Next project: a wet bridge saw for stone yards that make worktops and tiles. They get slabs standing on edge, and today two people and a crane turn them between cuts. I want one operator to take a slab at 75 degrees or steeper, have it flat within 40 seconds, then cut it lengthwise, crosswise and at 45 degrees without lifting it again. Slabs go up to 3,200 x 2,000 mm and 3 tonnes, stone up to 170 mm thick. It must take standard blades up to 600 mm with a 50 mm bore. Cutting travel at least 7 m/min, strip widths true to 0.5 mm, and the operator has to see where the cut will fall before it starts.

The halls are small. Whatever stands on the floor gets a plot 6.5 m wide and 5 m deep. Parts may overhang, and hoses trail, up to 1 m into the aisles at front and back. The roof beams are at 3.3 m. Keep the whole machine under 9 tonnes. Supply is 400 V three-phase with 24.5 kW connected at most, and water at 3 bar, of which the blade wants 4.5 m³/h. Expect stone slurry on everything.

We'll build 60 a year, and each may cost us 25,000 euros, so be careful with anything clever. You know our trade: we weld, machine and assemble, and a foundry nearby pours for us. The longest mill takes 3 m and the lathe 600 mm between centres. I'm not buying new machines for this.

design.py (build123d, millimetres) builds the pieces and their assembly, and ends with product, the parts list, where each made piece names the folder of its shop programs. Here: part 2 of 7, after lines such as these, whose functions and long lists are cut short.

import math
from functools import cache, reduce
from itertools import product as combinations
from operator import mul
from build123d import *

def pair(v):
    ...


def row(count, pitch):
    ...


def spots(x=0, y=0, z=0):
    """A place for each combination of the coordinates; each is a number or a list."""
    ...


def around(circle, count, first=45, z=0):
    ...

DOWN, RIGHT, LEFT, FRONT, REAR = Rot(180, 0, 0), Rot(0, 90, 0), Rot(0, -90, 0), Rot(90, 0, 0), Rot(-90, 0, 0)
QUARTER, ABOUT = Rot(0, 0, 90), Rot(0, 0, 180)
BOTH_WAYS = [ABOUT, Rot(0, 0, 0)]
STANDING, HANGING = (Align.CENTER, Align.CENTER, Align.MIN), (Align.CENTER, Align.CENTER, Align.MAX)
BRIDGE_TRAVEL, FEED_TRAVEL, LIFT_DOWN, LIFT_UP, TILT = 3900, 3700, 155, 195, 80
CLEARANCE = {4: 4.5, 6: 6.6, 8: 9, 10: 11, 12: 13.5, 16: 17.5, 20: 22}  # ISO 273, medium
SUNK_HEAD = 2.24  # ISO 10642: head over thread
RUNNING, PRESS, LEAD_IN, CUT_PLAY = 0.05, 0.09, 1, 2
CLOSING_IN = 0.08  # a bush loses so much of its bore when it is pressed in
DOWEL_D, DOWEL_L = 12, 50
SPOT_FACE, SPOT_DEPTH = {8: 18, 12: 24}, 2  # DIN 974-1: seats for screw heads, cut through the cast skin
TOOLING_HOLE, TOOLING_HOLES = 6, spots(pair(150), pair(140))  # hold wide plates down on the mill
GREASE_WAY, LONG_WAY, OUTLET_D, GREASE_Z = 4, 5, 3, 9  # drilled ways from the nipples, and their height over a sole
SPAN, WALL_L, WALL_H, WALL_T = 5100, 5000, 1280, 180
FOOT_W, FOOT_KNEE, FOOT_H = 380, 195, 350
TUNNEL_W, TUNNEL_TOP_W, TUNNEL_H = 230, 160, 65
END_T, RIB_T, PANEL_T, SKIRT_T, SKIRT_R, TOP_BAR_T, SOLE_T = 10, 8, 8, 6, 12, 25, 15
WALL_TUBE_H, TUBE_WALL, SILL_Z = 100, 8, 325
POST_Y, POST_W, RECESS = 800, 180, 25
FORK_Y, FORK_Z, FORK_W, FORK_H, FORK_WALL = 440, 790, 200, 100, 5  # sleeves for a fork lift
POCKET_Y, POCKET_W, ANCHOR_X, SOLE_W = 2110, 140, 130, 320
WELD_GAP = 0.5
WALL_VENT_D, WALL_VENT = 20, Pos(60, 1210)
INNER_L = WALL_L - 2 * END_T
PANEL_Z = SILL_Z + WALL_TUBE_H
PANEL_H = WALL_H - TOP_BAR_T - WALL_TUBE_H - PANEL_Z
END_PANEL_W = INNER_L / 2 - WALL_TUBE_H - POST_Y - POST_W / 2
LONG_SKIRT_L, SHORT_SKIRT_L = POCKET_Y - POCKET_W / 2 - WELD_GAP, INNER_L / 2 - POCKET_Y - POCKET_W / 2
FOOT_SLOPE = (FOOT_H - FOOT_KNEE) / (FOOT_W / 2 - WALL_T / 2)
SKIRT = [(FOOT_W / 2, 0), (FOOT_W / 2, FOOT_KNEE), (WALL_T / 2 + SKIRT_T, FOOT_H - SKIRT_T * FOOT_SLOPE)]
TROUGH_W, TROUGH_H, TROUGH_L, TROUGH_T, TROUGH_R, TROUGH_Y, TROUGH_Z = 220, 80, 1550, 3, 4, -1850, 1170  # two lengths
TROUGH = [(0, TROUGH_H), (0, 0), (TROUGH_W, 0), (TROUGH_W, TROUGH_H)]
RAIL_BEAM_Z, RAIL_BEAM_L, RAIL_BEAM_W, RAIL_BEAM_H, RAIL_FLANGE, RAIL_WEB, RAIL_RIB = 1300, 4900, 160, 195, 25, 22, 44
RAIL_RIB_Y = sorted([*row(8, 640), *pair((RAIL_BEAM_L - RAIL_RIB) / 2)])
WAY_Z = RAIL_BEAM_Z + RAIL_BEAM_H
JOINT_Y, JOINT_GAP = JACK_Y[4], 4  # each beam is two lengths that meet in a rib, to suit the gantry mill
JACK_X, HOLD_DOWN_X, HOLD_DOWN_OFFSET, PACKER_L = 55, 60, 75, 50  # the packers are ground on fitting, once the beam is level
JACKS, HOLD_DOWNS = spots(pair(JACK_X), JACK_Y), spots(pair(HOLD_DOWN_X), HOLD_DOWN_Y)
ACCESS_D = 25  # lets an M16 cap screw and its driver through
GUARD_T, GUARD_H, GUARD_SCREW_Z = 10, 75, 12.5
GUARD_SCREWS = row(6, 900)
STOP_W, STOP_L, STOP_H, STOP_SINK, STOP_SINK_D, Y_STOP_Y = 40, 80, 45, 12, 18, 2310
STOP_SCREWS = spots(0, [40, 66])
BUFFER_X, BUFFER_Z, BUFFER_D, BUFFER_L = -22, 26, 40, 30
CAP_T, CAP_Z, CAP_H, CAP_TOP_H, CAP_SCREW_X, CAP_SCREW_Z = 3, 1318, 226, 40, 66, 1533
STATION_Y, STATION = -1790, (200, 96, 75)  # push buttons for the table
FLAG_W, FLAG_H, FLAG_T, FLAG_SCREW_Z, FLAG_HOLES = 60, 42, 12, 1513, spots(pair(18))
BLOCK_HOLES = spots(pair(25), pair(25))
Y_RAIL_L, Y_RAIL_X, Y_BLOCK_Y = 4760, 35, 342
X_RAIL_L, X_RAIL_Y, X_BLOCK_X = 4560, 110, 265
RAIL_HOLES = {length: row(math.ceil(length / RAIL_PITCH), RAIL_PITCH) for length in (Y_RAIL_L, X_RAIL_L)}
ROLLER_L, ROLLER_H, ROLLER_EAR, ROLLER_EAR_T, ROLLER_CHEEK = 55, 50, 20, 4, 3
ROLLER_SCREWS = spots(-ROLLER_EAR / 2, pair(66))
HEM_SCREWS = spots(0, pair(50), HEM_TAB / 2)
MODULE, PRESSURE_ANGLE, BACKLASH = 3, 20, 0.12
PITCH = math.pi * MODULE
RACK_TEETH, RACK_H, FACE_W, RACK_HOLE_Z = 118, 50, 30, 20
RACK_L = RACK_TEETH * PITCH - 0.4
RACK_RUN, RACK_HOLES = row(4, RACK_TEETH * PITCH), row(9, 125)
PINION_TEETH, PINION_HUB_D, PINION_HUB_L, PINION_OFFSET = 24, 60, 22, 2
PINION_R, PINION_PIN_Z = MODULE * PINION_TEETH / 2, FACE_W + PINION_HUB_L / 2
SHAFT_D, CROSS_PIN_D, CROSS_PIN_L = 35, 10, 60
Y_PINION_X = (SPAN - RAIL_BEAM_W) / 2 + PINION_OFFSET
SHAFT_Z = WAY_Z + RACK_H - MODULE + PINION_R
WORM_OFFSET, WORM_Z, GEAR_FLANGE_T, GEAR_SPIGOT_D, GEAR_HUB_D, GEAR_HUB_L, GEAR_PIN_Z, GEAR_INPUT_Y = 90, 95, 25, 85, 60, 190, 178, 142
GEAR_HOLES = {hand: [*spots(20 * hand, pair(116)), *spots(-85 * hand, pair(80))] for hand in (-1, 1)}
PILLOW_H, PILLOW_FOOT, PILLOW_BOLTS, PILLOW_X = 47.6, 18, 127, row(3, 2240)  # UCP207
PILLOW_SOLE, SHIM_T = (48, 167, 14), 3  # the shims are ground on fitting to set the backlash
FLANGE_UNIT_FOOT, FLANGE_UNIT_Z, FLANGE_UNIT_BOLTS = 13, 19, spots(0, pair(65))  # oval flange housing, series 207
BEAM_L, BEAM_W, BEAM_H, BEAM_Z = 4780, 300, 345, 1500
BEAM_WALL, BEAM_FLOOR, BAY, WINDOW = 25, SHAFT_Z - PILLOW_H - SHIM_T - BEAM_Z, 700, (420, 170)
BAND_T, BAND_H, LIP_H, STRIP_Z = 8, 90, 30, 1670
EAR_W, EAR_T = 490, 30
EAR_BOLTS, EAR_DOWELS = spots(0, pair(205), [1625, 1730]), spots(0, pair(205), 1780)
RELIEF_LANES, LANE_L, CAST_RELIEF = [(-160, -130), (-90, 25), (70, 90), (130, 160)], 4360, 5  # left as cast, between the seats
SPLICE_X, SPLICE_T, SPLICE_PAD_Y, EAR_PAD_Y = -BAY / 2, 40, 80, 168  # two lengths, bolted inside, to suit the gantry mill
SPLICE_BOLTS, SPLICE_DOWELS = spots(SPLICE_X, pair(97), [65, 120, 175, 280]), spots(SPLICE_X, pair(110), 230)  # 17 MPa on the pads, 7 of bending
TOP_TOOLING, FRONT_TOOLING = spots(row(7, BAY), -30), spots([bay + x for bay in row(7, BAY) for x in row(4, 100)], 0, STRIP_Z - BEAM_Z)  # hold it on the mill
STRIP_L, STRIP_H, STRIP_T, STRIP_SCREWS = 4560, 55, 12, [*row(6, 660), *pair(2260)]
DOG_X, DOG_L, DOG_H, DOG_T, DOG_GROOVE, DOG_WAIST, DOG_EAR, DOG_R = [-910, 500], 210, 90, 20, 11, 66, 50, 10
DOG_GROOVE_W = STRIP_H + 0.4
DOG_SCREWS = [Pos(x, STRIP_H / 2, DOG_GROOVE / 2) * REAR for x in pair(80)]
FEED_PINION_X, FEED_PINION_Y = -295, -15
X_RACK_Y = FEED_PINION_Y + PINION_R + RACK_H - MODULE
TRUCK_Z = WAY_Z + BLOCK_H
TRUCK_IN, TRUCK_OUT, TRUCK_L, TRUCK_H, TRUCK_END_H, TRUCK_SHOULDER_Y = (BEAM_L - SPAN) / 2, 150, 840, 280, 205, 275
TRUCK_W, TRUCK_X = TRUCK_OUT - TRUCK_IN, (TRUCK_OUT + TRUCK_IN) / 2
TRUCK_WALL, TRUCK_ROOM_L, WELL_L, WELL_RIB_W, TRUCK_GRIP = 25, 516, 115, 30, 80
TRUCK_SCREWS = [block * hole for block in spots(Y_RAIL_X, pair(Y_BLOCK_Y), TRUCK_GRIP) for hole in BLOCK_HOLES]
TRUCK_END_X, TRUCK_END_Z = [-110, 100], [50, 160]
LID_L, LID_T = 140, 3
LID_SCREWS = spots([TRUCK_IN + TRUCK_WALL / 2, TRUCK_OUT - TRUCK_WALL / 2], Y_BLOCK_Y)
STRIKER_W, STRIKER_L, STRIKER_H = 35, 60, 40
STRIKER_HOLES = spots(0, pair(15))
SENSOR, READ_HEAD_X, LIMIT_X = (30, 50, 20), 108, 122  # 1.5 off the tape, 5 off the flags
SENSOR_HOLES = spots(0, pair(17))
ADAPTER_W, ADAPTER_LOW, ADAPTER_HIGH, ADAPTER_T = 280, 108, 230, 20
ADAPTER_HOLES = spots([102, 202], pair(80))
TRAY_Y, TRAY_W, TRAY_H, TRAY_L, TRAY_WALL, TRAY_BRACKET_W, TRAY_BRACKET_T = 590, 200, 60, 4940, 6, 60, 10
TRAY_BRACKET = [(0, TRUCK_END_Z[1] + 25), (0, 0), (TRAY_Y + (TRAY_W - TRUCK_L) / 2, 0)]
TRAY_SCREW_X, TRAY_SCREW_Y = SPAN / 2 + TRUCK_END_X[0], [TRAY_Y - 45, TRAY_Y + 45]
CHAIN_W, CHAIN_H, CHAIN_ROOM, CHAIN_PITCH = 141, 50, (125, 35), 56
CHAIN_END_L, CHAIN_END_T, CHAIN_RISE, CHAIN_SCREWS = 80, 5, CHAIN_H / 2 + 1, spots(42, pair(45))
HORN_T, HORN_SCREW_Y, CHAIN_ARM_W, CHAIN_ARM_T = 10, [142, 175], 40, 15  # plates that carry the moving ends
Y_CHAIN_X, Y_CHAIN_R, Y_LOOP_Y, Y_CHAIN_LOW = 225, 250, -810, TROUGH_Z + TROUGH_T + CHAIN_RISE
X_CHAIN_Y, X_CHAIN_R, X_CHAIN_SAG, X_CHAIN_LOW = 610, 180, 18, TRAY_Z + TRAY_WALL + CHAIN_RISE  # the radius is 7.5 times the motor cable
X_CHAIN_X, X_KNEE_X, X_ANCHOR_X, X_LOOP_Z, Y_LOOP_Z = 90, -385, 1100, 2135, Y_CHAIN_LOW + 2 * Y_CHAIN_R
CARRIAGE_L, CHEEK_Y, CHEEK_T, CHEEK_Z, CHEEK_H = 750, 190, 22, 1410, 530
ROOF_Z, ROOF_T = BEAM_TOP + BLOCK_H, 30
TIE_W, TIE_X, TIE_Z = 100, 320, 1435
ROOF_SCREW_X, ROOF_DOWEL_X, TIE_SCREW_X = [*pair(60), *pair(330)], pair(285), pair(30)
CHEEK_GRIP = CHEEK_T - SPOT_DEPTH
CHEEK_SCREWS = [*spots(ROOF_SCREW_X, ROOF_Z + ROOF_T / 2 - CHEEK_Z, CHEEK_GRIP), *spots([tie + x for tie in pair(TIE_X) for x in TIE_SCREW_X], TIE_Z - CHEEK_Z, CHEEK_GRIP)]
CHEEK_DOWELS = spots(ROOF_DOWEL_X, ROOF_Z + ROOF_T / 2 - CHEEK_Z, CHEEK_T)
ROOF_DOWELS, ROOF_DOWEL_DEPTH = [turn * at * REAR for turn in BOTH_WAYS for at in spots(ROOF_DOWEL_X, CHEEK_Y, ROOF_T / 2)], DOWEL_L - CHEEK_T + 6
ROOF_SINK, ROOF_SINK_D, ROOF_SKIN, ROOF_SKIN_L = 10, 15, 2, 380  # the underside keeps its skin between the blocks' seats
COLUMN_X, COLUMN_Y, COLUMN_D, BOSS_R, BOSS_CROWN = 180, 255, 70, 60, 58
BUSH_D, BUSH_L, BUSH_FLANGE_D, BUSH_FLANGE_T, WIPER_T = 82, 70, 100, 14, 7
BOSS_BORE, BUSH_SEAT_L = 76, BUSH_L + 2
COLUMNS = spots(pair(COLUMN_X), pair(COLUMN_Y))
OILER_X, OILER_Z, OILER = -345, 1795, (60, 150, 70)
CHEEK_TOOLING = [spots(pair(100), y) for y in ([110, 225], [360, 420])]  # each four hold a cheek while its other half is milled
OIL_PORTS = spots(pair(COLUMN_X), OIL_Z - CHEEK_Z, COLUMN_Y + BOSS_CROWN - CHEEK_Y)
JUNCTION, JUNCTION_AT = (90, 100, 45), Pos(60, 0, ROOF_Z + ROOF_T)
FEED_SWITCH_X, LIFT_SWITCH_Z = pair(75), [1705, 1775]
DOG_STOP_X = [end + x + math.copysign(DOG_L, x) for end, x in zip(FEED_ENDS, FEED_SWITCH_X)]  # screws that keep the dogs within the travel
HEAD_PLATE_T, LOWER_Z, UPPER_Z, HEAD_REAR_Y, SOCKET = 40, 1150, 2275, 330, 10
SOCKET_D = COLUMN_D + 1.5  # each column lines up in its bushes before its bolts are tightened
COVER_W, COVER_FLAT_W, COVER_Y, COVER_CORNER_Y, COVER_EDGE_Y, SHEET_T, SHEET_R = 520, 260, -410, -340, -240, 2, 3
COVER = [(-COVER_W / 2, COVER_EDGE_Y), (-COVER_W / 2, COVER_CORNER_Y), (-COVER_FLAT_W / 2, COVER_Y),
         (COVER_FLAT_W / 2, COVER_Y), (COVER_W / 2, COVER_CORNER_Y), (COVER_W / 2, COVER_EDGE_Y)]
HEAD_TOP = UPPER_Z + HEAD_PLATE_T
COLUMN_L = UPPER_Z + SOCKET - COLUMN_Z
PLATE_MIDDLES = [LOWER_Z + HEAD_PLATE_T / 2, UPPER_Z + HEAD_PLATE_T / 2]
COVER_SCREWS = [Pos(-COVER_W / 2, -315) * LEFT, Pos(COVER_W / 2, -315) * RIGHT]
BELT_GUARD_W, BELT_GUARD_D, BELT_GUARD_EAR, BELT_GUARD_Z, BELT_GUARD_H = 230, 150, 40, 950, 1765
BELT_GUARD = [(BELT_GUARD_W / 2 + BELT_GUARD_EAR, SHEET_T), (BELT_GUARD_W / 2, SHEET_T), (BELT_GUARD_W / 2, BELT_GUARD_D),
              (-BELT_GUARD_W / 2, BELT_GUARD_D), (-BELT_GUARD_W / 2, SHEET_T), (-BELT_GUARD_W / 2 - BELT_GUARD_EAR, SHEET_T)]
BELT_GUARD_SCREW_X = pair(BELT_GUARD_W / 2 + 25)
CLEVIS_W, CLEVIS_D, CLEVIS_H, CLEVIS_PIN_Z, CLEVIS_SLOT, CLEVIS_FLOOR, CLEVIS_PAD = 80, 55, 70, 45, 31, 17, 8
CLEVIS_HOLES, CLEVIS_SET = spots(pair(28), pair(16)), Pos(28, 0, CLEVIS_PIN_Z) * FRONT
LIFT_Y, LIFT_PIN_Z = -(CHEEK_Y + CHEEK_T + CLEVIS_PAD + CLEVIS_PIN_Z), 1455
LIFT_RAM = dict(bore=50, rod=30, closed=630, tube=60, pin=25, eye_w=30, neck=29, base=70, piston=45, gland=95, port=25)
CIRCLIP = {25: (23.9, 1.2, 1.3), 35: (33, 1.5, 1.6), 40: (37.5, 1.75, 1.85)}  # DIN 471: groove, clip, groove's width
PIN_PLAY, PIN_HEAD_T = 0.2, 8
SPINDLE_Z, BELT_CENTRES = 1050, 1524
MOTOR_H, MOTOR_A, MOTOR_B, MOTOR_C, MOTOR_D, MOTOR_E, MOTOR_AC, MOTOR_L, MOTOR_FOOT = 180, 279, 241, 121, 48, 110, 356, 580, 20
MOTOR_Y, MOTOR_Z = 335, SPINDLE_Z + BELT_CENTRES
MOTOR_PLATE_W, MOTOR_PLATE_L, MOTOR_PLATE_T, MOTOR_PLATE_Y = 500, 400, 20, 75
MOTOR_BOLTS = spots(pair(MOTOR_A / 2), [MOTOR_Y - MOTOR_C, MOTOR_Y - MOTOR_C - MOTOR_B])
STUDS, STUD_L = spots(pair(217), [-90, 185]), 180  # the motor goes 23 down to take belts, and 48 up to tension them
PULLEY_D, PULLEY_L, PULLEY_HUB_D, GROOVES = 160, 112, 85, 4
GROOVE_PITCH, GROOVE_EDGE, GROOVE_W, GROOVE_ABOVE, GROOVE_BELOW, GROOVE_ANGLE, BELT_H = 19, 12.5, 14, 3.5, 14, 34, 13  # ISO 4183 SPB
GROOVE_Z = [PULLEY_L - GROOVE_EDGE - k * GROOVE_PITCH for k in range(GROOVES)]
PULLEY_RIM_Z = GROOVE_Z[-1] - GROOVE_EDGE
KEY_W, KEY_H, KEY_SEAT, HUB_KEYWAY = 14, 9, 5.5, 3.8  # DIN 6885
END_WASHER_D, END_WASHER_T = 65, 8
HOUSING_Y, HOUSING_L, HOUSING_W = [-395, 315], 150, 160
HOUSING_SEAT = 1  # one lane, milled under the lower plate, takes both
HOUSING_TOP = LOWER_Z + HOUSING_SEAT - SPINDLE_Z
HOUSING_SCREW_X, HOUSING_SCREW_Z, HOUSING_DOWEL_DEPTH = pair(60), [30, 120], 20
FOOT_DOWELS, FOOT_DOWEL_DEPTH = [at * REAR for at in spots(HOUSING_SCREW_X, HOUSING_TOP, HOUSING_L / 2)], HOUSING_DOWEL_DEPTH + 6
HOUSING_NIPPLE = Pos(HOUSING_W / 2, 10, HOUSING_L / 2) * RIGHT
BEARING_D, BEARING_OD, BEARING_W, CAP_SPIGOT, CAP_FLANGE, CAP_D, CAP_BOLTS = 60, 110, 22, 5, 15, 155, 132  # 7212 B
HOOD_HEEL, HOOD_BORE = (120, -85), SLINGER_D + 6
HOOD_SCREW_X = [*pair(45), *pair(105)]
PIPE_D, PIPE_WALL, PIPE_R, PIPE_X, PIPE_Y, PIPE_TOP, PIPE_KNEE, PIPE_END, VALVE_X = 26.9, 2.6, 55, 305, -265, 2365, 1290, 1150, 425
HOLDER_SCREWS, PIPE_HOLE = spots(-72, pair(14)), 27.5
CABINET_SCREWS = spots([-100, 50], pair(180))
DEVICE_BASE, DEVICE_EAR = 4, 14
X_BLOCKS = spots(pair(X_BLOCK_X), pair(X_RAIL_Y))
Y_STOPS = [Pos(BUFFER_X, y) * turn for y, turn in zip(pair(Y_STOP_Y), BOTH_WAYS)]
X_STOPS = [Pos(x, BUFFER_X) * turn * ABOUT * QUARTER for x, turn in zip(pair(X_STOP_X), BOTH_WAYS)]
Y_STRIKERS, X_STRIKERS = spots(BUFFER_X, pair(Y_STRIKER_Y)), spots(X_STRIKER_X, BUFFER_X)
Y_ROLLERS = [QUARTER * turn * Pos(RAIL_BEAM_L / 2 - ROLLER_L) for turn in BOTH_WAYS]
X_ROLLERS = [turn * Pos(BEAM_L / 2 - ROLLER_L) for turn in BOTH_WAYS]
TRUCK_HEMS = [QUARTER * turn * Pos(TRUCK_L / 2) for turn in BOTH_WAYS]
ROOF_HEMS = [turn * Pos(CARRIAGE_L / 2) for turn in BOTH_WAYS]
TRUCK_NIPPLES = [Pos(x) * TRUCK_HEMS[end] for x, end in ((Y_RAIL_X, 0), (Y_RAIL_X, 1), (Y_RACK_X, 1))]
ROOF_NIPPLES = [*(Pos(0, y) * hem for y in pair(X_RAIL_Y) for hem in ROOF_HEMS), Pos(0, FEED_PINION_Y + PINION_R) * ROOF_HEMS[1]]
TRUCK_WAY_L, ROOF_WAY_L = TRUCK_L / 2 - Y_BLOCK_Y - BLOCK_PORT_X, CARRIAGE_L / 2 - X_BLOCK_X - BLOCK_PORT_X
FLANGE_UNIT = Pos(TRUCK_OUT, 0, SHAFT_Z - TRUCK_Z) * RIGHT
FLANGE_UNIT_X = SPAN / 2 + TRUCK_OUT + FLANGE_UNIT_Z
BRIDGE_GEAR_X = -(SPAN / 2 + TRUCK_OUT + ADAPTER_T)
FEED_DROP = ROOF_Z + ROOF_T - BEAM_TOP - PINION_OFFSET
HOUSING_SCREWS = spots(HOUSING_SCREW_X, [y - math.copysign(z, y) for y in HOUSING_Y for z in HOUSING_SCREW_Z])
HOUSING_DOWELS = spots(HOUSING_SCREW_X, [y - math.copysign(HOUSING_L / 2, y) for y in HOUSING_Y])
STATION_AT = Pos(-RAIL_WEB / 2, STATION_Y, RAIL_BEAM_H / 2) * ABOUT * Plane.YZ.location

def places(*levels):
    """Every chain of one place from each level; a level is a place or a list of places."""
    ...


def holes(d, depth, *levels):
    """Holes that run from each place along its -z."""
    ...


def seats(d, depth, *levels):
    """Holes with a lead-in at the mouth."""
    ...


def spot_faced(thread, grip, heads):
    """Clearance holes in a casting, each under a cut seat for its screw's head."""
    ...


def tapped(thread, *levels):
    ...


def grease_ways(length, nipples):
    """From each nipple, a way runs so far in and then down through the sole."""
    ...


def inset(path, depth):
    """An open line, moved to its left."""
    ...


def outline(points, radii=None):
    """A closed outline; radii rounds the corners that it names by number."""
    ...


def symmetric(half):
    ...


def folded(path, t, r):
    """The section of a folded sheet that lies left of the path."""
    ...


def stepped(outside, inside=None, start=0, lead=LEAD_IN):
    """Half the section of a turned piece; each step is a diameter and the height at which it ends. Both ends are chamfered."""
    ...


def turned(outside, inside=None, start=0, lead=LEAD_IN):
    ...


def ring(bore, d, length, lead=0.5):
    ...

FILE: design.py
def box_tube(plane, w, h, wall, length, mitred=False, corner=None):
    """A hollow section, centred on the plane; mitres make its -x side the short one."""
    corner = corner or 2 * wall
    with BuildPart() as tube:
        with BuildSketch(plane):
            RectangleRounded(w, h, corner)
            RectangleRounded(w - 2 * wall, h - 2 * wall, corner - wall, mode=Mode.SUBTRACT)
        extrude(amount=length / 2, both=True)
        for way in pair(1) if mitred else []:
            split(bisect_by=Plane(plane.z_dir * way * (length - w) / 2, z_dir=plane.x_dir - plane.z_dir * way))
    return tube.part


def plate(sketch, t, *drilled):
    """A flat piece on z = 0; each set of through holes is a diameter and its places."""
    with BuildPart() as piece:
        extrude(sketch, t)
        for d, *levels in drilled:
            holes(d, t, Pos(0, 0, t), *levels)
    return piece.part


def oblong(w, h, r=0):
    return outline(symmetric([(w / 2, -h / 2), (w / 2, h / 2)]), dict.fromkeys(range(4), r) if r else None)


def key_place(z, shaft):
    return Plane.ZX.offset(shaft / 2 - KEY_SEAT).location * Pos(z)


def key_seat(length, z, shaft):
    with BuildSketch(key_place(z, shaft)) as seat:
        SlotOverall(length, KEY_W)
    return seat.sketch


def hub_keyway(bore, length):
    Box(KEY_W, bore / 2 + HUB_KEYWAY, length, align=(Align.CENTER, Align.MIN, Align.MIN), mode=Mode.SUBTRACT)


def ears(size):
    """The two screw holes of a device with a flat foot."""
    return spots(0, pair((size[1] + DEVICE_EAR) / 2))


# ---------------------------------------------------------------- walls


def make_wall_tube():
    return box_tube(Plane.XZ, WALL_T, WALL_TUBE_H, TUBE_WALL, INNER_L)


def make_middle_post():
    return box_tube(Plane.XY, WALL_T, POST_W, TUBE_WALL, PANEL_H)


def make_end_post():
    return box_tube(Plane.XY, WALL_T, WALL_TUBE_H, TUBE_WALL, PANEL_H)


def make_fork_sleeve():
    return box_tube(Plane.YZ, FORK_W, FORK_H, FORK_WALL, WALL_T - 2 * RECESS)


def make_top_bar():
    return plate(oblong(WALL_T, INNER_L), TOP_BAR_T, (16, HOLD_DOWNS), (20, JACKS))


def make_end_panel():
    return plate(oblong(END_PANEL_W, PANEL_H), PANEL_T)


def make_middle_panel():
    with BuildPart() as panel:
        with BuildSketch():
            Rectangle(2 * POST_Y - POST_W, PANEL_H)
            with Locations(*spots(pair(FORK_Y), FORK_Z + WELD_GAP / 2 - PANEL_Z - PANEL_H / 2)):
                RectangleRounded(FORK_W + WELD_GAP, FORK_H + WELD_GAP, 2 * FORK_WALL, mode=Mode.SUBTRACT)
        extrude(amount=PANEL_T)
    return panel.part


def make_wall_end():
    half = [(TUNNEL_TOP_W / 2, TUNNEL_H), (TUNNEL_W / 2, 0), *SKIRT[:2], (WALL_T / 2, FOOT_H), (WALL_T / 2, WALL_H)]
    return plate(outline(symmetric(half), {0: 6, -1: 6, 3: SKIRT_R + SKIRT_T, -4: SKIRT_R + SKIRT_T, 4: 6, -5: 6}), END_T)


def make_vented_end():
    """At one end of each wall a hole lets the top tube breathe."""
    with BuildPart() as end:
        add(make_wall_end())
        holes(WALL_VENT_D, END_T, WALL_VENT, DOWN)
    return end.part


def make_foot_rib():
    toe, knee, _ = inset(SKIRT, SKIRT_T)
    half = [(TUNNEL_TOP_W / 2, TUNNEL_H), (TUNNEL_W / 2, 0), toe, knee, (knee[0] - (SILL_Z - knee[1]) / FOOT_SLOPE, SILL_Z)]
    return plate(outline(symmetric(half), {0: 6, -1: 6, 3: 2 * SKIRT_R, -4: 2 * SKIRT_R}), RIB_T)


def skirt(length):
    with BuildPart() as piece:
        extrude(folded(SKIRT, SKIRT_T, SKIRT_R), length / 2, both=True)
    return piece.part


def make_long_skirt():
    return skirt(LONG_SKIRT_L)  # two lengths a side, to suit the brake


def make_short_skirt():
    return skirt(SHORT_SKIRT_L)


def make_anchor_sole():
    return plate(oblong(SOLE_W, POCKET_W), SOLE_T, (CLEARANCE[20], spots(pair(ANCHOR_X))))


def make_pocket_back():
    return plate(oblong(POCKET_W, SILL_Z - SOLE_T), RIB_T)


def make_hose_trough():
    with BuildPart() as trough:
        extrude(folded(TROUGH, TROUGH_T, TROUGH_R), TROUGH_L / 2, both=True)
        holes(CLEARANCE[6], TROUGH_T, REAR, Pos(Y_CHAIN_X - WALL_T / 2, TROUGH_L / 2 - CHAIN_END_L), QUARTER, CHAIN_SCREWS, DOWN)
    return trough.part


# ---------------------------------------------------------------- rail beams


LONG_BEAM, SHORT_BEAM = (-RAIL_BEAM_L / 2, JOINT_Y - JOINT_GAP / 2), (JOINT_Y + JOINT_GAP / 2, RAIL_BEAM_L / 2)


def rail_beam_casting(start, end, stock=0):
    """A length of I-section with cross ribs; stock lies on the top, the underside and both sides."""
    with BuildPart() as beam:
        with Locations((0, (start + end) / 2, RAIL_BEAM_H / 2)):
            Box(RAIL_BEAM_W + 2 * stock, end - start, RAIL_BEAM_H + 2 * stock)
        with BuildPart(mode=Mode.SUBTRACT) as pockets:
            for near, far in zip(RAIL_RIB_Y, RAIL_RIB_Y[1:]):
                with Locations(*spots(pair((RAIL_WEB + RAIL_BEAM_W) / 2), (near + far) / 2, RAIL_BEAM_H / 2)):
                    Box(RAIL_BEAM_W, far - near - RAIL_RIB, RAIL_BEAM_H - 2 * RAIL_FLANGE)
            fillet(pockets.edges(), 8)
    return beam.part


def rail_beam_length(start, end):
    top = Pos(0, 0, RAIL_BEAM_H)
    with BuildPart() as beam:
        add(rail_beam_casting(start, end))
        tapped(8, top, spots(Y_RAIL_X, RAIL_HOLES[Y_RAIL_L]))
        tapped(10, top, Y_STOPS, STOP_SCREWS)
        tapped(6, top, Y_ROLLERS, ROLLER_SCREWS)
        tapped(8, top, BOTH_WAYS, spots(RAIL_BEAM_W / 2, GUARD_SCREWS, -GUARD_SCREW_Z), RIGHT)
        holes(ACCESS_D, RAIL_FLANGE, top, HOLD_DOWNS)
        holes(CLEARANCE[16], RAIL_FLANGE, HOLD_DOWNS, DOWN)
        tapped(4, STATION_AT, ears(STATION))
    return beam.part


def make_rail_beam():
    return rail_beam_length(*LONG_BEAM)


def make_short_rail_beam():
    return rail_beam_length(*SHORT_BEAM)


def make_packer():
    return plate(oblong(RAIL_BEAM_W, PACKER_L), RAIL_BEAM_Z - WALL_H, (CLEARANCE[16], spots(pair(HOLD_DOWN_X))))


def guard(length, *drilled):
    """A flat that stands along a way; y is the height above the way."""
    with BuildPart() as bar:
        with Locations((0, RACK_H - GUARD_H / 2)):
            Box(length, GUARD_H, GUARD_T, align=STANDING)
        for d, at in [(CLEARANCE[8], spots(GUARD_SCREWS, -GUARD_SCREW_Z)), *drilled]:
            holes(d, GUARD_T, Pos(0, 0, GUARD_T), at)
    return bar.part


def make_inner_guard():
    return guard(RAIL_BEAM_L - 2 * ROLLER_L - CUT_PLAY, (8, spots([rack + hole for rack in RACK_RUN for hole in RACK_HOLES], RACK_HOLE_Z)))


def make_outer_guard():
    return guard(RAIL_BEAM_L - 2 * ROLLER_L - CUT_PLAY, (6, places(spots([Y_BLOCK_Y + y for y in pair(BRIDGE_TRAVEL / 2)], FLAG_SCREW_Z - WAY_Z), FLAG_HOLES)))


def make_beam_guard():
    return guard(BEAM_L - 2 * ROLLER_L - CUT_PLAY)


def make_end_stop():  # its buffer faces -y
    with BuildPart() as stop:
        Box(STOP_W, STOP_L, STOP_H, align=(Align.CENTER, Align.MIN, Align.MIN))
        with Locations(*places(Pos(0, 0, STOP_H), STOP_SCREWS)):
            CounterBoreHole(CLEARANCE[10] / 2, STOP_SINK_D / 2, STOP_SINK, STOP_H)
        holes(8, 27, Pos(0, 0, BUFFER_Z), FRONT)
    return stop.part


def make_end_cap():
    narrow, wide = RAIL_BEAM_W / 2, RAIL_BEAM_W / 2 + GUARD_T
    half = [(narrow, 0), (narrow, CAP_H - CAP_TOP_H - GUARD_T), (wide, CAP_H - CAP_TOP_H), (wide, CAP_H)]
    return plate(outline(symmetric(half), dict.fromkeys(range(8), 3)), CAP_T, (CLEARANCE[8], spots(pair(CAP_SCREW_X), CAP_SCREW_Z - CAP_Z)))


def make_limit_flag():
    return plate(Pos(0, FLAG_H / 2 - 10) * oblong(FLAG_W, FLAG_H, 3), FLAG_T, (CLEARANCE[6], FLAG_HOLES))


def make_rack():
    flank, gap = math.tan(math.radians(PRESSURE_ANGLE)), PITCH / 4 + BACKLASH / 2
    root = RACK_H - 2.25 * MODULE
    tooth = symmetric([(PITCH / 2 - gap + 1.25 * MODULE * flank, root), (PITCH / 2 - gap - MODULE * flank, RACK_H)])
    teeth = [(x - middle, z) for middle in row(RACK_TEETH, PITCH) for x, z in tooth]
    with BuildPart() as rack:
        extrude(Plane.XZ.offset(-FACE_W / 2) * outline([(-RACK_L / 2, root), (-RACK_L / 2, 0), (RACK_L / 2, 0), (RACK_L / 2, root), *teeth]), FACE_W)
        holes(CLEARANCE[8], FACE_W, spots(RACK_HOLES, FACE_W / 2, RACK_HOLE_Z), REAR)
    return rack.part


def pinion_blank(bore=SHAFT_D):
    length = FACE_W + PINION_HUB_L
    return turned([(2 * (PINION_R + MODULE), FACE_W), (PINION_HUB_D, length)], [(bore, length)])


def make_pinion():
    base, root = PINION_R * math.cos(math.radians(PRESSURE_ANGLE)), PINION_R - 1.25 * MODULE

    def involute(r):
        angle = math.acos(base / max(r, base))
        return math.tan(angle) - angle

    def flank(r):
        angle = (PITCH / 4 + BACKLASH / 2) / PINION_R + involute(r) - involute(PINION_R)
        return r * math.cos(angle), r * math.sin(angle)

    curve = [flank(base + 2 * MODULE * (k / 6) ** 2) for k in range(7)]
    with BuildSketch() as space:
        with BuildLine():
            Polyline((root, 0), flank(root), curve[0])
            Spline(*curve)
            Line(curve[-1], (PINION_R + 2 * MODULE, 0))
            mirror(about=Plane.XZ)
        make_face()
    with BuildPart() as pinion:
        add(pinion_blank())
        with BuildSketch():
            with PolarLocations(0, PINION_TEETH, 180 / PINION_TEETH):
                add(space.sketch)
        extrude(amount=FACE_W, dir=(0, 0, 1), mode=Mode.SUBTRACT)
        holes(CROSS_PIN_D, PINION_HUB_D, Pos(PINION_HUB_D / 2, 0, PINION_PIN_Z), RIGHT)
    return pinion.part


# ---------------------------------------------------------------- bridge


LONG_BRIDGE, SHORT_BRIDGE = (SPLICE_X, BEAM_L / 2), (SPLICE_X, -BEAM_L / 2)


def beam_casting(splice, end, stock=0):
    """A length of box with diaphragms, core windows at the rear and a flange at each end; stock lies on the seats on top and on the ends' pads."""
    room_w, room_h, way = BEAM_W - 2 * BEAM_WALL, BEAM_H - BEAM_WALL - BEAM_FLOOR, math.copysign(1, end)
    middle, face, band = BEAM_FLOOR + room_h / 2, -BEAM_W / 2, STRIP_Z - BEAM_Z
    front = [(face, BEAM_H + stock), (face, band + BAND_H / 2 + BAND_T), (face - BAND_T, band + BAND_H / 2), (face - BAND_T, band - BAND_H / 2),
             (face, band - BAND_H / 2 - BAND_T), (face, LIP_H + BAND_T), (face - BAND_T, LIP_H), (face - BAND_T, 0)]
    with BuildPart() as beam:
        extrude(Plane.YZ.offset((splice + end) / 2) * outline([*front, (-face, 0), (-face, BEAM_H + stock)]), abs(end - splice) / 2 + stock, both=True)
        with BuildSketch(Plane.YZ.offset(end - way * EAR_T)):
            with Locations((0, TRUCK_Z - BEAM_Z + TRUCK_H / 2)):
                RectangleRounded(EAR_W, TRUCK_H - 30, 20)
        extrude(amount=way * (EAR_T + stock))
        with BuildSketch(Plane.YZ):
            with Locations((0, middle)):
                RectangleRounded(room_w, room_h, 20)
        extrude(amount=BEAM_L, both=True, mode=Mode.SUBTRACT)
        with BuildSketch(*[Plane.YZ.offset(x) for x in row(6, BAY) if way * (x - splice) > 0]):  # diaphragms
            with Locations((0, middle)):
                Rectangle(room_w, room_h)
                RectangleRounded(room_w - 90, room_h - 40, 50, mode=Mode.SUBTRACT)
        extrude(amount=10, both=True)
        with BuildSketch(Plane.YZ.offset(splice - way * stock)):
            with Locations((0, middle)):
                Rectangle(room_w, room_h)
                RectangleRounded(room_w - 130, room_h - 40, 50, mode=Mode.SUBTRACT)
        extrude(amount=way * (SPLICE_T + stock))
        with BuildSketch(Plane.XZ):
            with Locations(*spots(row(7, BAY), middle)):
                RectangleRounded(*WINDOW, 30)
        extrude(amount=-BEAM_W / 2, mode=Mode.SUBTRACT)
        with BuildSketch(Plane.YZ):
            for near, far in RELIEF_LANES:
                with Locations(((near + far) / 2, BEAM_H - CAST_RELIEF)):
                    RectangleRounded(far - near, BEAM_WALL, CAST_RELIEF / 2, align=(Align.CENTER, Align.MIN))
        extrude(amount=LANE_L / 2, both=True, mode=Mode.SUBTRACT)
        with BuildSketch():
            for x, pad_y in ((splice - way * CAST_RELIEF, SPLICE_PAD_Y), (end + way * CAST_RELIEF, EAR_PAD_Y)):
                with Locations((x, 0)):
                    RectangleRounded(4 * CAST_RELIEF, 2 * pad_y, CAST_RELIEF / 2)
        extrude(amount=BEAM_H + stock, mode=Mode.SUBTRACT)
    return beam.part


def bridge_length(splice, end, bolt_hole):
    top, floor = Pos(0, 0, BEAM_H), Pos(0, 0, -BEAM_Z)
    pillow_bolts = spots(PILLOW_X, pair(PILLOW_BOLTS / 2))
    with BuildPart() as beam:
        add(beam_casting(splice, end))
        tapped(8, top, spots(RAIL_HOLES[X_RAIL_L], pair(X_RAIL_Y)))
        tapped(8, top, spots(RACK_RUN, X_RACK_Y - RACK_HOLE_Z), spots(RACK_HOLES))
        holes(10, BEAM_WALL, top, X_STOPS, STOP_SCREWS)
        tapped(6, top, X_ROLLERS, ROLLER_SCREWS)
        tapped(8, top, BOTH_WAYS, spots(GUARD_SCREWS, BEAM_W / 2, -GUARD_SCREW_Z), REAR)
        tapped(8, floor, spots(STRIP_SCREWS, -BEAM_W / 2 - BAND_T, STRIP_Z), FRONT)
        holes(ACCESS_D, BEAM_WALL, top, pillow_bolts)
        holes(16, BEAM_FLOOR, pillow_bolts, DOWN)
        holes(CLEARANCE[20], EAR_T, floor, BOTH_WAYS, Pos(BEAM_L / 2), EAR_BOLTS, RIGHT)
        holes(DOWEL_D, EAR_T, floor, BOTH_WAYS, Pos(BEAM_L / 2), EAR_DOWELS, RIGHT)
        holes(bolt_hole, SPLICE_T, SPLICE_BOLTS, [LEFT, RIGHT])
        holes(DOWEL_D, SPLICE_T, SPLICE_DOWELS, [LEFT, RIGHT])
        holes(CLEARANCE[6], BEAM_H, [*places(TOP_TOOLING, DOWN), *places(FRONT_TOOLING, REAR)])
    return beam.part


def make_bridge_beam():
    return bridge_length(*LONG_BRIDGE, 20)


def make_short_bridge_beam():
    return bridge_length(*SHORT_BRIDGE, CLEARANCE[20])


def truck_casting(stock=0):
    """Stock lies on the sole and on both sides."""
    half = [(TRUCK_L / 2, -stock), (TRUCK_L / 2, TRUCK_END_H), (TRUCK_SHOULDER_Y, TRUCK_END_H), (EAR_W / 2, TRUCK_H)]
    room = [(TRUCK_ROOM_L / 2, -TRUCK_WALL), (TRUCK_ROOM_L / 2, TRUCK_END_H - TRUCK_WALL), (EAR_W / 2 - 15, TRUCK_H - TRUCK_WALL)]
    with BuildPart() as truck:
        extrude(Plane.YZ.offset(TRUCK_IN - stock) * outline(symmetric(half), {1: 8, -2: 8, 3: 20, -4: 20}), TRUCK_W + 2 * stock)
        with BuildPart(mode=Mode.SUBTRACT) as hollows:  # a room that opens downward, and a well over each block
            extrude(Plane.YZ.offset(TRUCK_X) * outline(symmetric(room)), TRUCK_W / 2 - TRUCK_WALL, both=True)
            with Locations(*spots(TRUCK_X, pair(Y_BLOCK_Y), TRUCK_WALL)):
                Box(TRUCK_W - 2 * TRUCK_WALL, WELL_L, TRUCK_H, align=STANDING)
            with Locations(*spots(sorted({at.position.X for at in TRUCK_SCREWS}), pair(Y_BLOCK_Y))):  # two ribs in each well bear the block's screws
                Box(WELL_RIB_W, WELL_L, TRUCK_GRIP + SPOT_DEPTH, align=STANDING, mode=Mode.SUBTRACT)
            fillet(hollows.edges(), 8)
        with BuildSketch(Plane.YZ):  # way for the cross shaft
            SlotCenterToCenter(2 * (SHAFT_Z - TRUCK_Z), SHAFT_D + 15, rotation=90)
        extrude(amount=TRUCK_W, both=True, mode=Mode.SUBTRACT)
    return truck.part


def make_truck():
    inner = Pos(TRUCK_IN, 0, -TRUCK_Z)
    with BuildPart() as truck:
        add(truck_casting())
        holes(20, TRUCK_WALL, inner, EAR_BOLTS, LEFT)
        holes(DOWEL_D, TRUCK_WALL, inner, EAR_DOWELS, LEFT)
        spot_faced(8, TRUCK_GRIP, TRUCK_SCREWS)
        tapped(8, Y_STRIKERS, STRIKER_HOLES, DOWN)
        tapped(4, spots([READ_HEAD_X, LIMIT_X], Y_BLOCK_Y), SENSOR_HOLES, DOWN)
        tapped(8, spots(0, [0, -2 * Y_BLOCK_Y], TRUCK_END_H), LID_SCREWS)
        holes(10, TRUCK_WALL, Pos(0, 0, TRUCK_H), CABINET_SCREWS)
        holes(12, TRUCK_WALL, ABOUT, Pos(-TRUCK_OUT, 0, SHAFT_Z - TRUCK_Z), LEFT, ADAPTER_HOLES)
        holes(12, TRUCK_WALL, FLANGE_UNIT, FLANGE_UNIT_BOLTS)
        tapped(4, TRUCK_HEMS, HEM_SCREWS, RIGHT)
        grease_ways(TRUCK_WAY_L, TRUCK_NIPPLES)
        for y, way in zip(pair(TRUCK_L / 2), (FRONT, REAR)):
            holes(10, TRUCK_WALL, spots(TRUCK_END_X, y, TRUCK_END_Z), way)
    return truck.part


def make_well_lid():
    return plate(Pos(TRUCK_X, Y_BLOCK_Y + 4) * oblong(TRUCK_W, LID_L, 5), LID_T, (CLEARANCE[8], LID_SCREWS))


def make_tray_bracket():
    with BuildPart() as bracket:
        extrude(folded(TRAY_BRACKET, TRAY_BRACKET_T, TRAY_BRACKET_T), TRAY_BRACKET_W / 2, both=True)
        holes(CLEARANCE[10], TRAY_BRACKET_T, spots(0, TRUCK_END_Z), LEFT)
        holes(8, TRAY_BRACKET_T, spots([y - TRUCK_L / 2 for y in TRAY_SCREW_Y]), FRONT)
    return bracket.part


def make_cable_tray():
    with BuildPart() as tray:
        with BuildSketch(Plane.YZ):
            Rectangle(TRAY_W, TRAY_H, align=(Align.CENTER, Align.MIN))
            with Locations((0, TRAY_WALL)):
                Rectangle(TRAY_W - 2 * TRAY_WALL, TRAY_H, align=(Align.CENTER, Align.MIN), mode=Mode.SUBTRACT)
        extrude(amount=TRAY_L / 2, both=True)
        with Locations(*spots(pair(TRAY_SCREW_X), [y - TRAY_Y for y in TRAY_SCREW_Y], TRAY_WALL)):
            CounterSinkHole(CLEARANCE[8] / 2, SUNK_HEAD * 4, counter_sink_angle=90)
        holes(CLEARANCE[6], TRAY_WALL, Pos(X_ANCHOR_X, X_CHAIN_Y - TRAY_Y), CHAIN_SCREWS, DOWN)
    return tray.part


def horn(points, screws):
    return plate(outline(points, dict.fromkeys(range(len(points)), 5)), HORN_T, (CLEARANCE[10], screws))


def make_bridge_horn():  # carries the chain's end on the right truck
    near, far, low, high = TRUCK_END_X[1] - 20, Y_CHAIN_X + CHAIN_W / 2 + 5, TRUCK_END_Z[0] - 20, TRUCK_END_Z[1] + 20
    shelf = Y_LOOP_Z - CHAIN_RISE - TRUCK_Z
    points = [(near, low), (TRUCK_OUT, low), (far, shelf - 30), (far, shelf), (TRUCK_OUT - 5, shelf), (TRUCK_OUT - 5, high), (near, high)]
    return horn(points, spots(TRUCK_END_X[1], TRUCK_END_Z))


def make_chain_shelf():
    return plate(Pos(CHAIN_END_L / 2) * oblong(CHAIN_END_L, CHAIN_W), HORN_T, (6, CHAIN_SCREWS))


def make_striker():
    return plate(oblong(STRIKER_W, STRIKER_L), STRIKER_H, (CLEARANCE[8], STRIKER_HOLES))


def make_drive_plate():
    sketch = Pos((ADAPTER_HIGH - ADAPTER_LOW) / 2) * oblong(ADAPTER_HIGH + ADAPTER_LOW, ADAPTER_W, 20)
    return plate(sketch, ADAPTER_T, (GEAR_SPIGOT_D + CUT_PLAY, Pos(0, 0)), (CLEARANCE[12], ADAPTER_HOLES), (10, GEAR_HOLES[1]))


def make_pillow_shim():
    return plate(oblong(*PILLOW_SOLE), SHIM_T, (CLEARANCE[16], spots(0, pair(PILLOW_BOLTS / 2))))


def make_cross_shaft():
    left, right = BRIDGE_GEAR_X - GEAR_HUB_L - 10, FLANGE_UNIT_X + 30
    with BuildPart() as shaft:
        with BuildSketch(Plane.YZ.offset(left)):
            Circle(SHAFT_D / 2)
        extrude(amount=right - left)
        holes(CROSS_PIN_D, SHAFT_D, spots([BRIDGE_GEAR_X - GEAR_PIN_Z, *pair(Y_PINION_X + PINION_PIN_Z)], 0, SHAFT_D / 2))
    return shaft.part


def make_dog_strip():
    with BuildPart() as strip:
        Box(STRIP_L, STRIP_H, STRIP_T, align=STANDING)
        with Locations(*spots(STRIP_SCREWS, 0, STRIP_T)):
            CounterSinkHole(CLEARANCE[8] / 2, SUNK_HEAD * 4, counter_sink_angle=90)
        holes(8, STRIP_T, spots(DOG_STOP_X), DOWN)
    return strip.part


def make_dog():
    quarter = [(DOG_L / 2 - DOG_EAR - 15, -DOG_WAIST / 2), (DOG_L / 2 - DOG_EAR, -DOG_H / 2), (DOG_L / 2, -DOG_H / 2)]
    with BuildPart() as dog:
        extrude(outline(symmetric([*quarter, *[(x, -y) for x, y in reversed(quarter)]]), dict.fromkeys(range(12), DOG_R)), DOG_T)
        Box(DOG_L, DOG_GROOVE_W, DOG_GROOVE, align=STANDING, mode=Mode.SUBTRACT)
        holes(6, DOG_H / 2, DOG_SCREWS, DOWN)
    return dog.part


# ---------------------------------------------------------------- carriage


def cheek_casting(stock=0, end_stock=0):
    """A plate with two column bosses; x runs along the beam, y upward and z outward. Stock lies on the back and on the bosses' ends."""
    reach, draft = COLUMN_Y - CHEEK_Y, math.tan(math.radians(2))
    with BuildPart() as cheek:
        with BuildSketch(Plane.XY.offset(-stock)):
            with Locations((0, CHEEK_H / 2)):
                RectangleRounded(CARRIAGE_L, CHEEK_H - 10, 12)
        extrude(amount=CHEEK_T + stock, taper=1.5)
        with BuildSketch(Plane.XY.offset(CHEEK_T)):  # ribs
            with Locations(*spots(0, [180, 330, 450])):
                Rectangle(2 * COLUMN_X, 24)
        extrude(amount=16, taper=10)
        with BuildSketch(Plane.XY.offset(CHEEK_T)):  # pad for the lift cylinder
            with Locations((0, LIFT_PIN_Z - CHEEK_Z)):
                RectangleRounded(CLEVIS_W + 20, CLEVIS_D + 15, 8)
        extrude(amount=CLEVIS_PAD, taper=10)
        with BuildSketch(Plane.XZ.offset(end_stock)):
            with Locations(*spots(pair(COLUMN_X), reach)):
                add(outline(symmetric([(BOSS_R + (reach + stock) * draft, -reach - stock), (BOSS_R - BOSS_CROWN * draft, BOSS_CROWN)]), {1: 42, 2: 42}))
        extrude(amount=-CHEEK_H - 2 * end_stock)
    return cheek.part


def make_rear_cheek():
    ends = [Pos(0, 0, COLUMN_Y - CHEEK_Y) * FRONT, Pos(0, CHEEK_H, COLUMN_Y - CHEEK_Y) * REAR]
    with BuildPart() as cheek:
        add(cheek_casting())
        holes(BOSS_BORE, CHEEK_H, spots(pair(COLUMN_X)), ends[0])
        seats(BUSH_D, BUSH_SEAT_L, spots(pair(COLUMN_X)), ends)
        holes(6, BOSS_CROWN, OIL_PORTS)
        holes(CLEARANCE[6], CHEEK_T, sum(CHEEK_TOOLING, []), DOWN)
        spot_faced(12, CHEEK_GRIP, CHEEK_SCREWS)
        holes(DOWEL_D, CHEEK_T, CHEEK_DOWELS)
    return cheek.part


def make_front_cheek():
    face = Pos(0, -CHEEK_Z, CHEEK_T)
    with BuildPart() as cheek:
        add(make_rear_cheek())
        holes(CLEARANCE[10], CHEEK_T + CLEVIS_PAD, face, Pos(0, LIFT_PIN_Z, CLEVIS_PAD), CLEVIS_HOLES)
        holes(18, CHEEK_T, face, spots(FEED_SWITCH_X, STRIP_Z))  # M18 x 1
        tapped(4, face, spots(PIPE_X, LIFT_SWITCH_Z), QUARTER, SENSOR_HOLES)
        tapped(4, face, Pos(OILER_X, OILER_Z), ears(OILER))
    return cheek.part

def make_roof():
    top, edge = Pos(0, 0, ROOF_T), Pos(0, CHEEK_Y, ROOF_T / 2)
    with BuildPart() as roof:
        Box(CARRIAGE_L, 2 * CHEEK_Y, ROOF_T, align=STANDING)
        Box(ROOF_SKIN_L, 2 * CHEEK_Y, ROOF_SKIN, align=HANGING)
        holes(CLEARANCE[8], ROOF_T, top, X_BLOCKS, BLOCK_HOLES)
        holes(ROOF_SINK_D, ROOF_SINK, top, X_BLOCKS, BLOCK_HOLES)
        holes(TOOLING_HOLE, ROOF_T + ROOF_SKIN, top, TOOLING_HOLES)
        holes(GEAR_SPIGOT_D, ROOF_T, top, Pos(FEED_PINION_X, FEED_PINION_Y))
        holes(10, ROOF_T, top, Pos(FEED_PINION_X, FEED_PINION_Y), GEAR_HOLES[-1])
        tapped(12, BOTH_WAYS, edge, spots(ROOF_SCREW_X), REAR)
        holes(DOWEL_D, ROOF_DOWEL_DEPTH, ROOF_DOWELS)
        tapped(8, X_STRIKERS, STRIKER_HOLES, DOWN)
        tapped(4, Pos(0, 0, -ROOF_Z), JUNCTION_AT, ears(JUNCTION))
        tapped(10, spots(-CARRIAGE_L / 2, HORN_SCREW_Y, ROOF_T / 2), LEFT)
        tapped(4, ROOF_HEMS, HEM_SCREWS, RIGHT)
        grease_ways(ROOF_WAY_L, ROOF_NIPPLES)
    return roof.part


def make_tie():
    with BuildPart() as tie:
        Box(TIE_W, 2 * CHEEK_Y, ROOF_T)
        tapped(12, BOTH_WAYS, spots(TIE_SCREW_X, CHEEK_Y), REAR)
    return tie.part


def make_column_bush():  # oil passes from the groove round it through two holes
    seat, middle = BUSH_D + PRESS, -BUSH_L / 2
    outside = [(seat, middle - 3), (BUSH_D - 3, middle + 3), (seat, 0), (BUSH_FLANGE_D, BUSH_FLANGE_T)]
    with BuildPart() as bush:
        revolve(stepped(outside, [(COLUMN_D + CLOSING_IN, BUSH_FLANGE_T - WIPER_T), (COLUMN_D + 10, BUSH_FLANGE_T)], -BUSH_L), Axis.Z)
        holes(OUTLET_D, BUSH_D, Pos(BUSH_D / 2, 0, middle), RIGHT)
    return bush.part


def make_feed_shaft():
    with BuildPart() as shaft:
        revolve(stepped([(SHAFT_D - 0.03, FEED_DROP + GEAR_HUB_L + 4)]), Axis.Z)
        holes(CROSS_PIN_D, SHAFT_D, spots(SHAFT_D / 2, 0, [PINION_PIN_Z, FEED_DROP + GEAR_PIN_Z]), RIGHT)
    return shaft.part


CHAIN_ARM_Y, CHAIN_ARM_Z = X_CHAIN_Y - CHAIN_W / 2 - 5, X_LOOP_Z - CHAIN_RISE - CHAIN_ARM_T


def make_carriage_horn():  # carries the chain's arm
    top = CHAIN_ARM_Z - ROOF_Z
    points = [(CHEEK_Y - 65, 0), (CHEEK_Y + 40, 0), (CHEEK_Y + 130, top - 90), (CHAIN_ARM_Y, top - 70), (CHAIN_ARM_Y, top), (CHEEK_Y + 20, top), (CHEEK_Y - 65, ROOF_T)]
    return horn(points, spots(HORN_SCREW_Y, ROOF_T / 2))


def make_chain_arm():  # it runs beside the chain to a pad under the chain's end
    root, tip, near, far = -CARRIAGE_L / 2 - 2 * HORN_T, X_CHAIN_X + CHAIN_END_L, CHAIN_ARM_Y - CHAIN_ARM_W, X_CHAIN_Y + CHAIN_W / 2
    points = [(root, near), (tip, near), (tip, far), (X_CHAIN_X, far), (X_CHAIN_X, CHAIN_ARM_Y), (root, CHAIN_ARM_Y)]
    return plate(outline(points, dict.fromkeys(range(6), 5)), CHAIN_ARM_T, (6, Pos(X_CHAIN_X, X_CHAIN_Y), CHAIN_SCREWS))


def make_clevis():
    with BuildPart() as clevis:
        Box(CLEVIS_W, CLEVIS_D, CLEVIS_H, align=STANDING)
        with Locations((0, 0, CLEVIS_FLOOR)):
            Box(CLEVIS_SLOT, CLEVIS_D, CLEVIS_H, align=STANDING, mode=Mode.SUBTRACT)
        holes(LIFT_RAM["pin"], CLEVIS_W, Pos(CLEVIS_W / 2, 0, CLEVIS_PIN_Z), RIGHT)
        tapped(10, CLEVIS_HOLES, DOWN)
        holes(6, CLEVIS_D / 2, CLEVIS_SET, DOWN)
    return clevis.part


def headed_pin(d, grip):
    """Centred on its fork: the head lies toward -z, the circlip's groove toward +z."""
    groove, _, width = CIRCLIP[d]
    seat = grip / 2 + PIN_PLAY
    return turned([(d + 8, -grip / 2), (d - PIN_PLAY, seat), (groove, seat + width), (d - PIN_PLAY, seat + width + 5)], start=-grip / 2 - PIN_HEAD_T)


def make_lift_pin():
    return headed_pin(LIFT_RAM["pin"], CLEVIS_W)


# ---------------------------------------------------------------- head


def make_column():
    with BuildPart() as column:
        Cylinder((COLUMN_D - 0.06) / 2, COLUMN_L, align=STANDING)  # f7
        tapped(20, [Pos(0, 0, COLUMN_L), DOWN])
    return column.part


def head_plate(sockets):
    """What both head plates share: the cover's outline, the column sockets and the covers' screws."""
    inside = inset(COVER, SHEET_T)[1:-1]
    points = [*inside, (inside[-1][0], HEAD_REAR_Y), (inside[0][0], HEAD_REAR_Y)]
    middle = Pos(0, 0, HEAD_PLATE_T / 2)
    with BuildPart() as piece:
        extrude(outline(points, dict.fromkeys(range(6), 15)), HEAD_PLATE_T)
        holes(CLEARANCE[20], HEAD_PLATE_T, COLUMNS, DOWN)
        holes(TOOLING_HOLE, HEAD_PLATE_T, TOOLING_HOLES, DOWN)
        seats(SOCKET_D, SOCKET, COLUMNS, sockets)
        tapped(8, middle, COVER_SCREWS, Pos(0, 0, -SHEET_T))
        tapped(8, middle, spots([0, *BELT_GUARD_SCREW_X], HEAD_REAR_Y), REAR)
    return piece.part


def make_lower_plate():
    with BuildPart() as piece:
        add(head_plate(Pos(0, 0, HEAD_PLATE_T)))
        Box(HOUSING_W + 2 * CUT_PLAY, -2 * COVER_Y, HOUSING_SEAT, align=STANDING, mode=Mode.SUBTRACT)
        holes(CLEARANCE[12], HEAD_PLATE_T, HOUSING_SCREWS, DOWN)
        holes(DOWEL_D, HEAD_PLATE_T, HOUSING_DOWELS, DOWN)
        tapped(8, spots(HOOD_SCREW_X, COVER_Y + SHEET_T, HEAD_PLATE_T / 2), FRONT)
    return piece.part


def make_upper_plate():
    with BuildPart() as piece:
        add(head_plate(DOWN))
        holes(20, HEAD_PLATE_T, STUDS, DOWN)
        holes(CLEARANCE[16], HEAD_PLATE_T, Pos(0, LIFT_Y), DOWN)
        tapped(8, Pos(PIPE_X, PIPE_Y, HEAD_PLATE_T), HOLDER_SCREWS)
    return piece.part


def make_motor_plate():
    return plate(Pos(0, MOTOR_PLATE_Y) * oblong(MOTOR_PLATE_W, MOTOR_PLATE_L, 20), MOTOR_PLATE_T, (CLEARANCE[20], STUDS), (CLEARANCE[12], MOTOR_BOLTS))


def make_front_cover():
    with BuildPart() as cover:
        extrude(folded(COVER, SHEET_T, SHEET_R), HEAD_TOP - LOWER_Z)
        floor = Pos(0, 0, -LOWER_Z)
        holes(CLEARANCE[8], SHEET_T, floor, spots(z=PLATE_MIDDLES), COVER_SCREWS)
        holes(CLEARANCE[8], SHEET_T, floor, spots(HOOD_SCREW_X, COVER_Y, PLATE_MIDDLES[0]), FRONT)
    return cover.part


def make_belt_guard():
    with BuildPart() as cover:
        extrude(folded(BELT_GUARD, SHEET_T, SHEET_R), BELT_GUARD_H)
        holes(CLEARANCE[8], SHEET_T, spots(BELT_GUARD_SCREW_X, SHEET_T, [z - BELT_GUARD_Z for z in PLATE_MIDDLES]), REAR)
    return cover.part


def make_belt_guard_back():  # closes the guard toward the head
    with BuildSketch() as back:
        Rectangle(BELT_GUARD_W + 2 * BELT_GUARD_EAR, BELT_GUARD_H, align=(Align.CENTER, Align.MIN))
        with Locations((0, BELT_GUARD_H)):
            SlotCenterToCenter(2 * (BELT_GUARD_Z + BELT_GUARD_H - MOTOR_Z + 23), MOTOR_AC / 2 + 6, rotation=90, mode=Mode.SUBTRACT)
    screws = spots([0, *BELT_GUARD_SCREW_X], [z - BELT_GUARD_Z for z in PLATE_MIDDLES])
    return plate(back.sketch, SHEET_T, (HOOD_BORE, Pos(0, SPINDLE_Z - BELT_GUARD_Z)), (CLEARANCE[8], screws))


def make_belt_guard_end():
    return plate(oblong(BELT_GUARD_W, BELT_GUARD_D, SHEET_R + SHEET_T), SHEET_T)


def vee(top, bottom):
    """The section of an SPB groove between two heights over its pitch line: x outward, y across."""
    flank = math.tan(math.radians(GROOVE_ANGLE / 2))
    return outline([(h, way * (GROOVE_W / 2 + h * flank)) for h, way in ((bottom, -1), (top, -1), (top, 1), (bottom, 1))])


def make_pulley():
    with BuildPart() as pulley:
        revolve(stepped([(PULLEY_HUB_D, PULLEY_RIM_Z), (PULLEY_D + 2 * GROOVE_ABOVE, PULLEY_L)], [(MOTOR_D, PULLEY_L)]), Axis.Z)
        with BuildSketch(Plane.XZ):
            with Locations(*spots(PULLEY_D / 2, GROOVE_Z)):
                add(vee(GROOVE_ABOVE + 1, -GROOVE_BELOW))
        revolve(axis=Axis.Z, mode=Mode.SUBTRACT)
        hub_keyway(MOTOR_D, PULLEY_L)
    return pulley.part


def make_end_washer():
    return ring(CLEARANCE[16], END_WASHER_D, END_WASHER_T)


def housing_section(stock=0):
    """Round below, with a flat top that carries the stock."""
    with BuildSketch() as section:
        Circle(HOUSING_W / 2)
        Rectangle(HOUSING_W, HOUSING_TOP + stock, align=(Align.CENTER, Align.MIN))
    return section.sketch


def make_bearing_housing():  # the spindle box is two housings and a tube, to suit the lathe
    with BuildPart() as housing:
        extrude(housing_section(), HOUSING_L)
        revolve(outline([(0, 0), (BEARING_OD / 2 + LEAD_IN, 0), (BEARING_OD / 2, LEAD_IN), (BEARING_OD / 2, HOUSING_L - LEAD_IN),
                         (BEARING_OD / 2 + LEAD_IN, HOUSING_L), (0, HOUSING_L)]).moved(FRONT), Axis.Z, mode=Mode.SUBTRACT)
        tapped(8, [Pos(0, 0, HOUSING_L), DOWN], around(CAP_BOLTS, 4))
        tapped(12, spots(HOUSING_SCREW_X, HOUSING_TOP, HOUSING_SCREW_Z), REAR)
        holes(DOWEL_D, FOOT_DOWEL_DEPTH, FOOT_DOWELS)
        tapped(6, HOUSING_NIPPLE)
        holes(GREASE_WAY, HOUSING_W / 2, HOUSING_NIPPLE)
    return housing.part


def bearing_cap(outside, inside):
    """z runs outward from the housing's face."""
    with BuildPart() as cap:
        revolve(stepped([(BEARING_OD - RUNNING, 0), (CAP_D, CAP_FLANGE), *outside], inside, -CAP_SPIGOT, 0.5), Axis.Z)
        with Locations(*around(CAP_BOLTS, 4, z=CAP_FLANGE)):
            CounterSinkHole(CLEARANCE[8] / 2, SUNK_HEAD * 4, counter_sink_angle=90)
    return cap.part
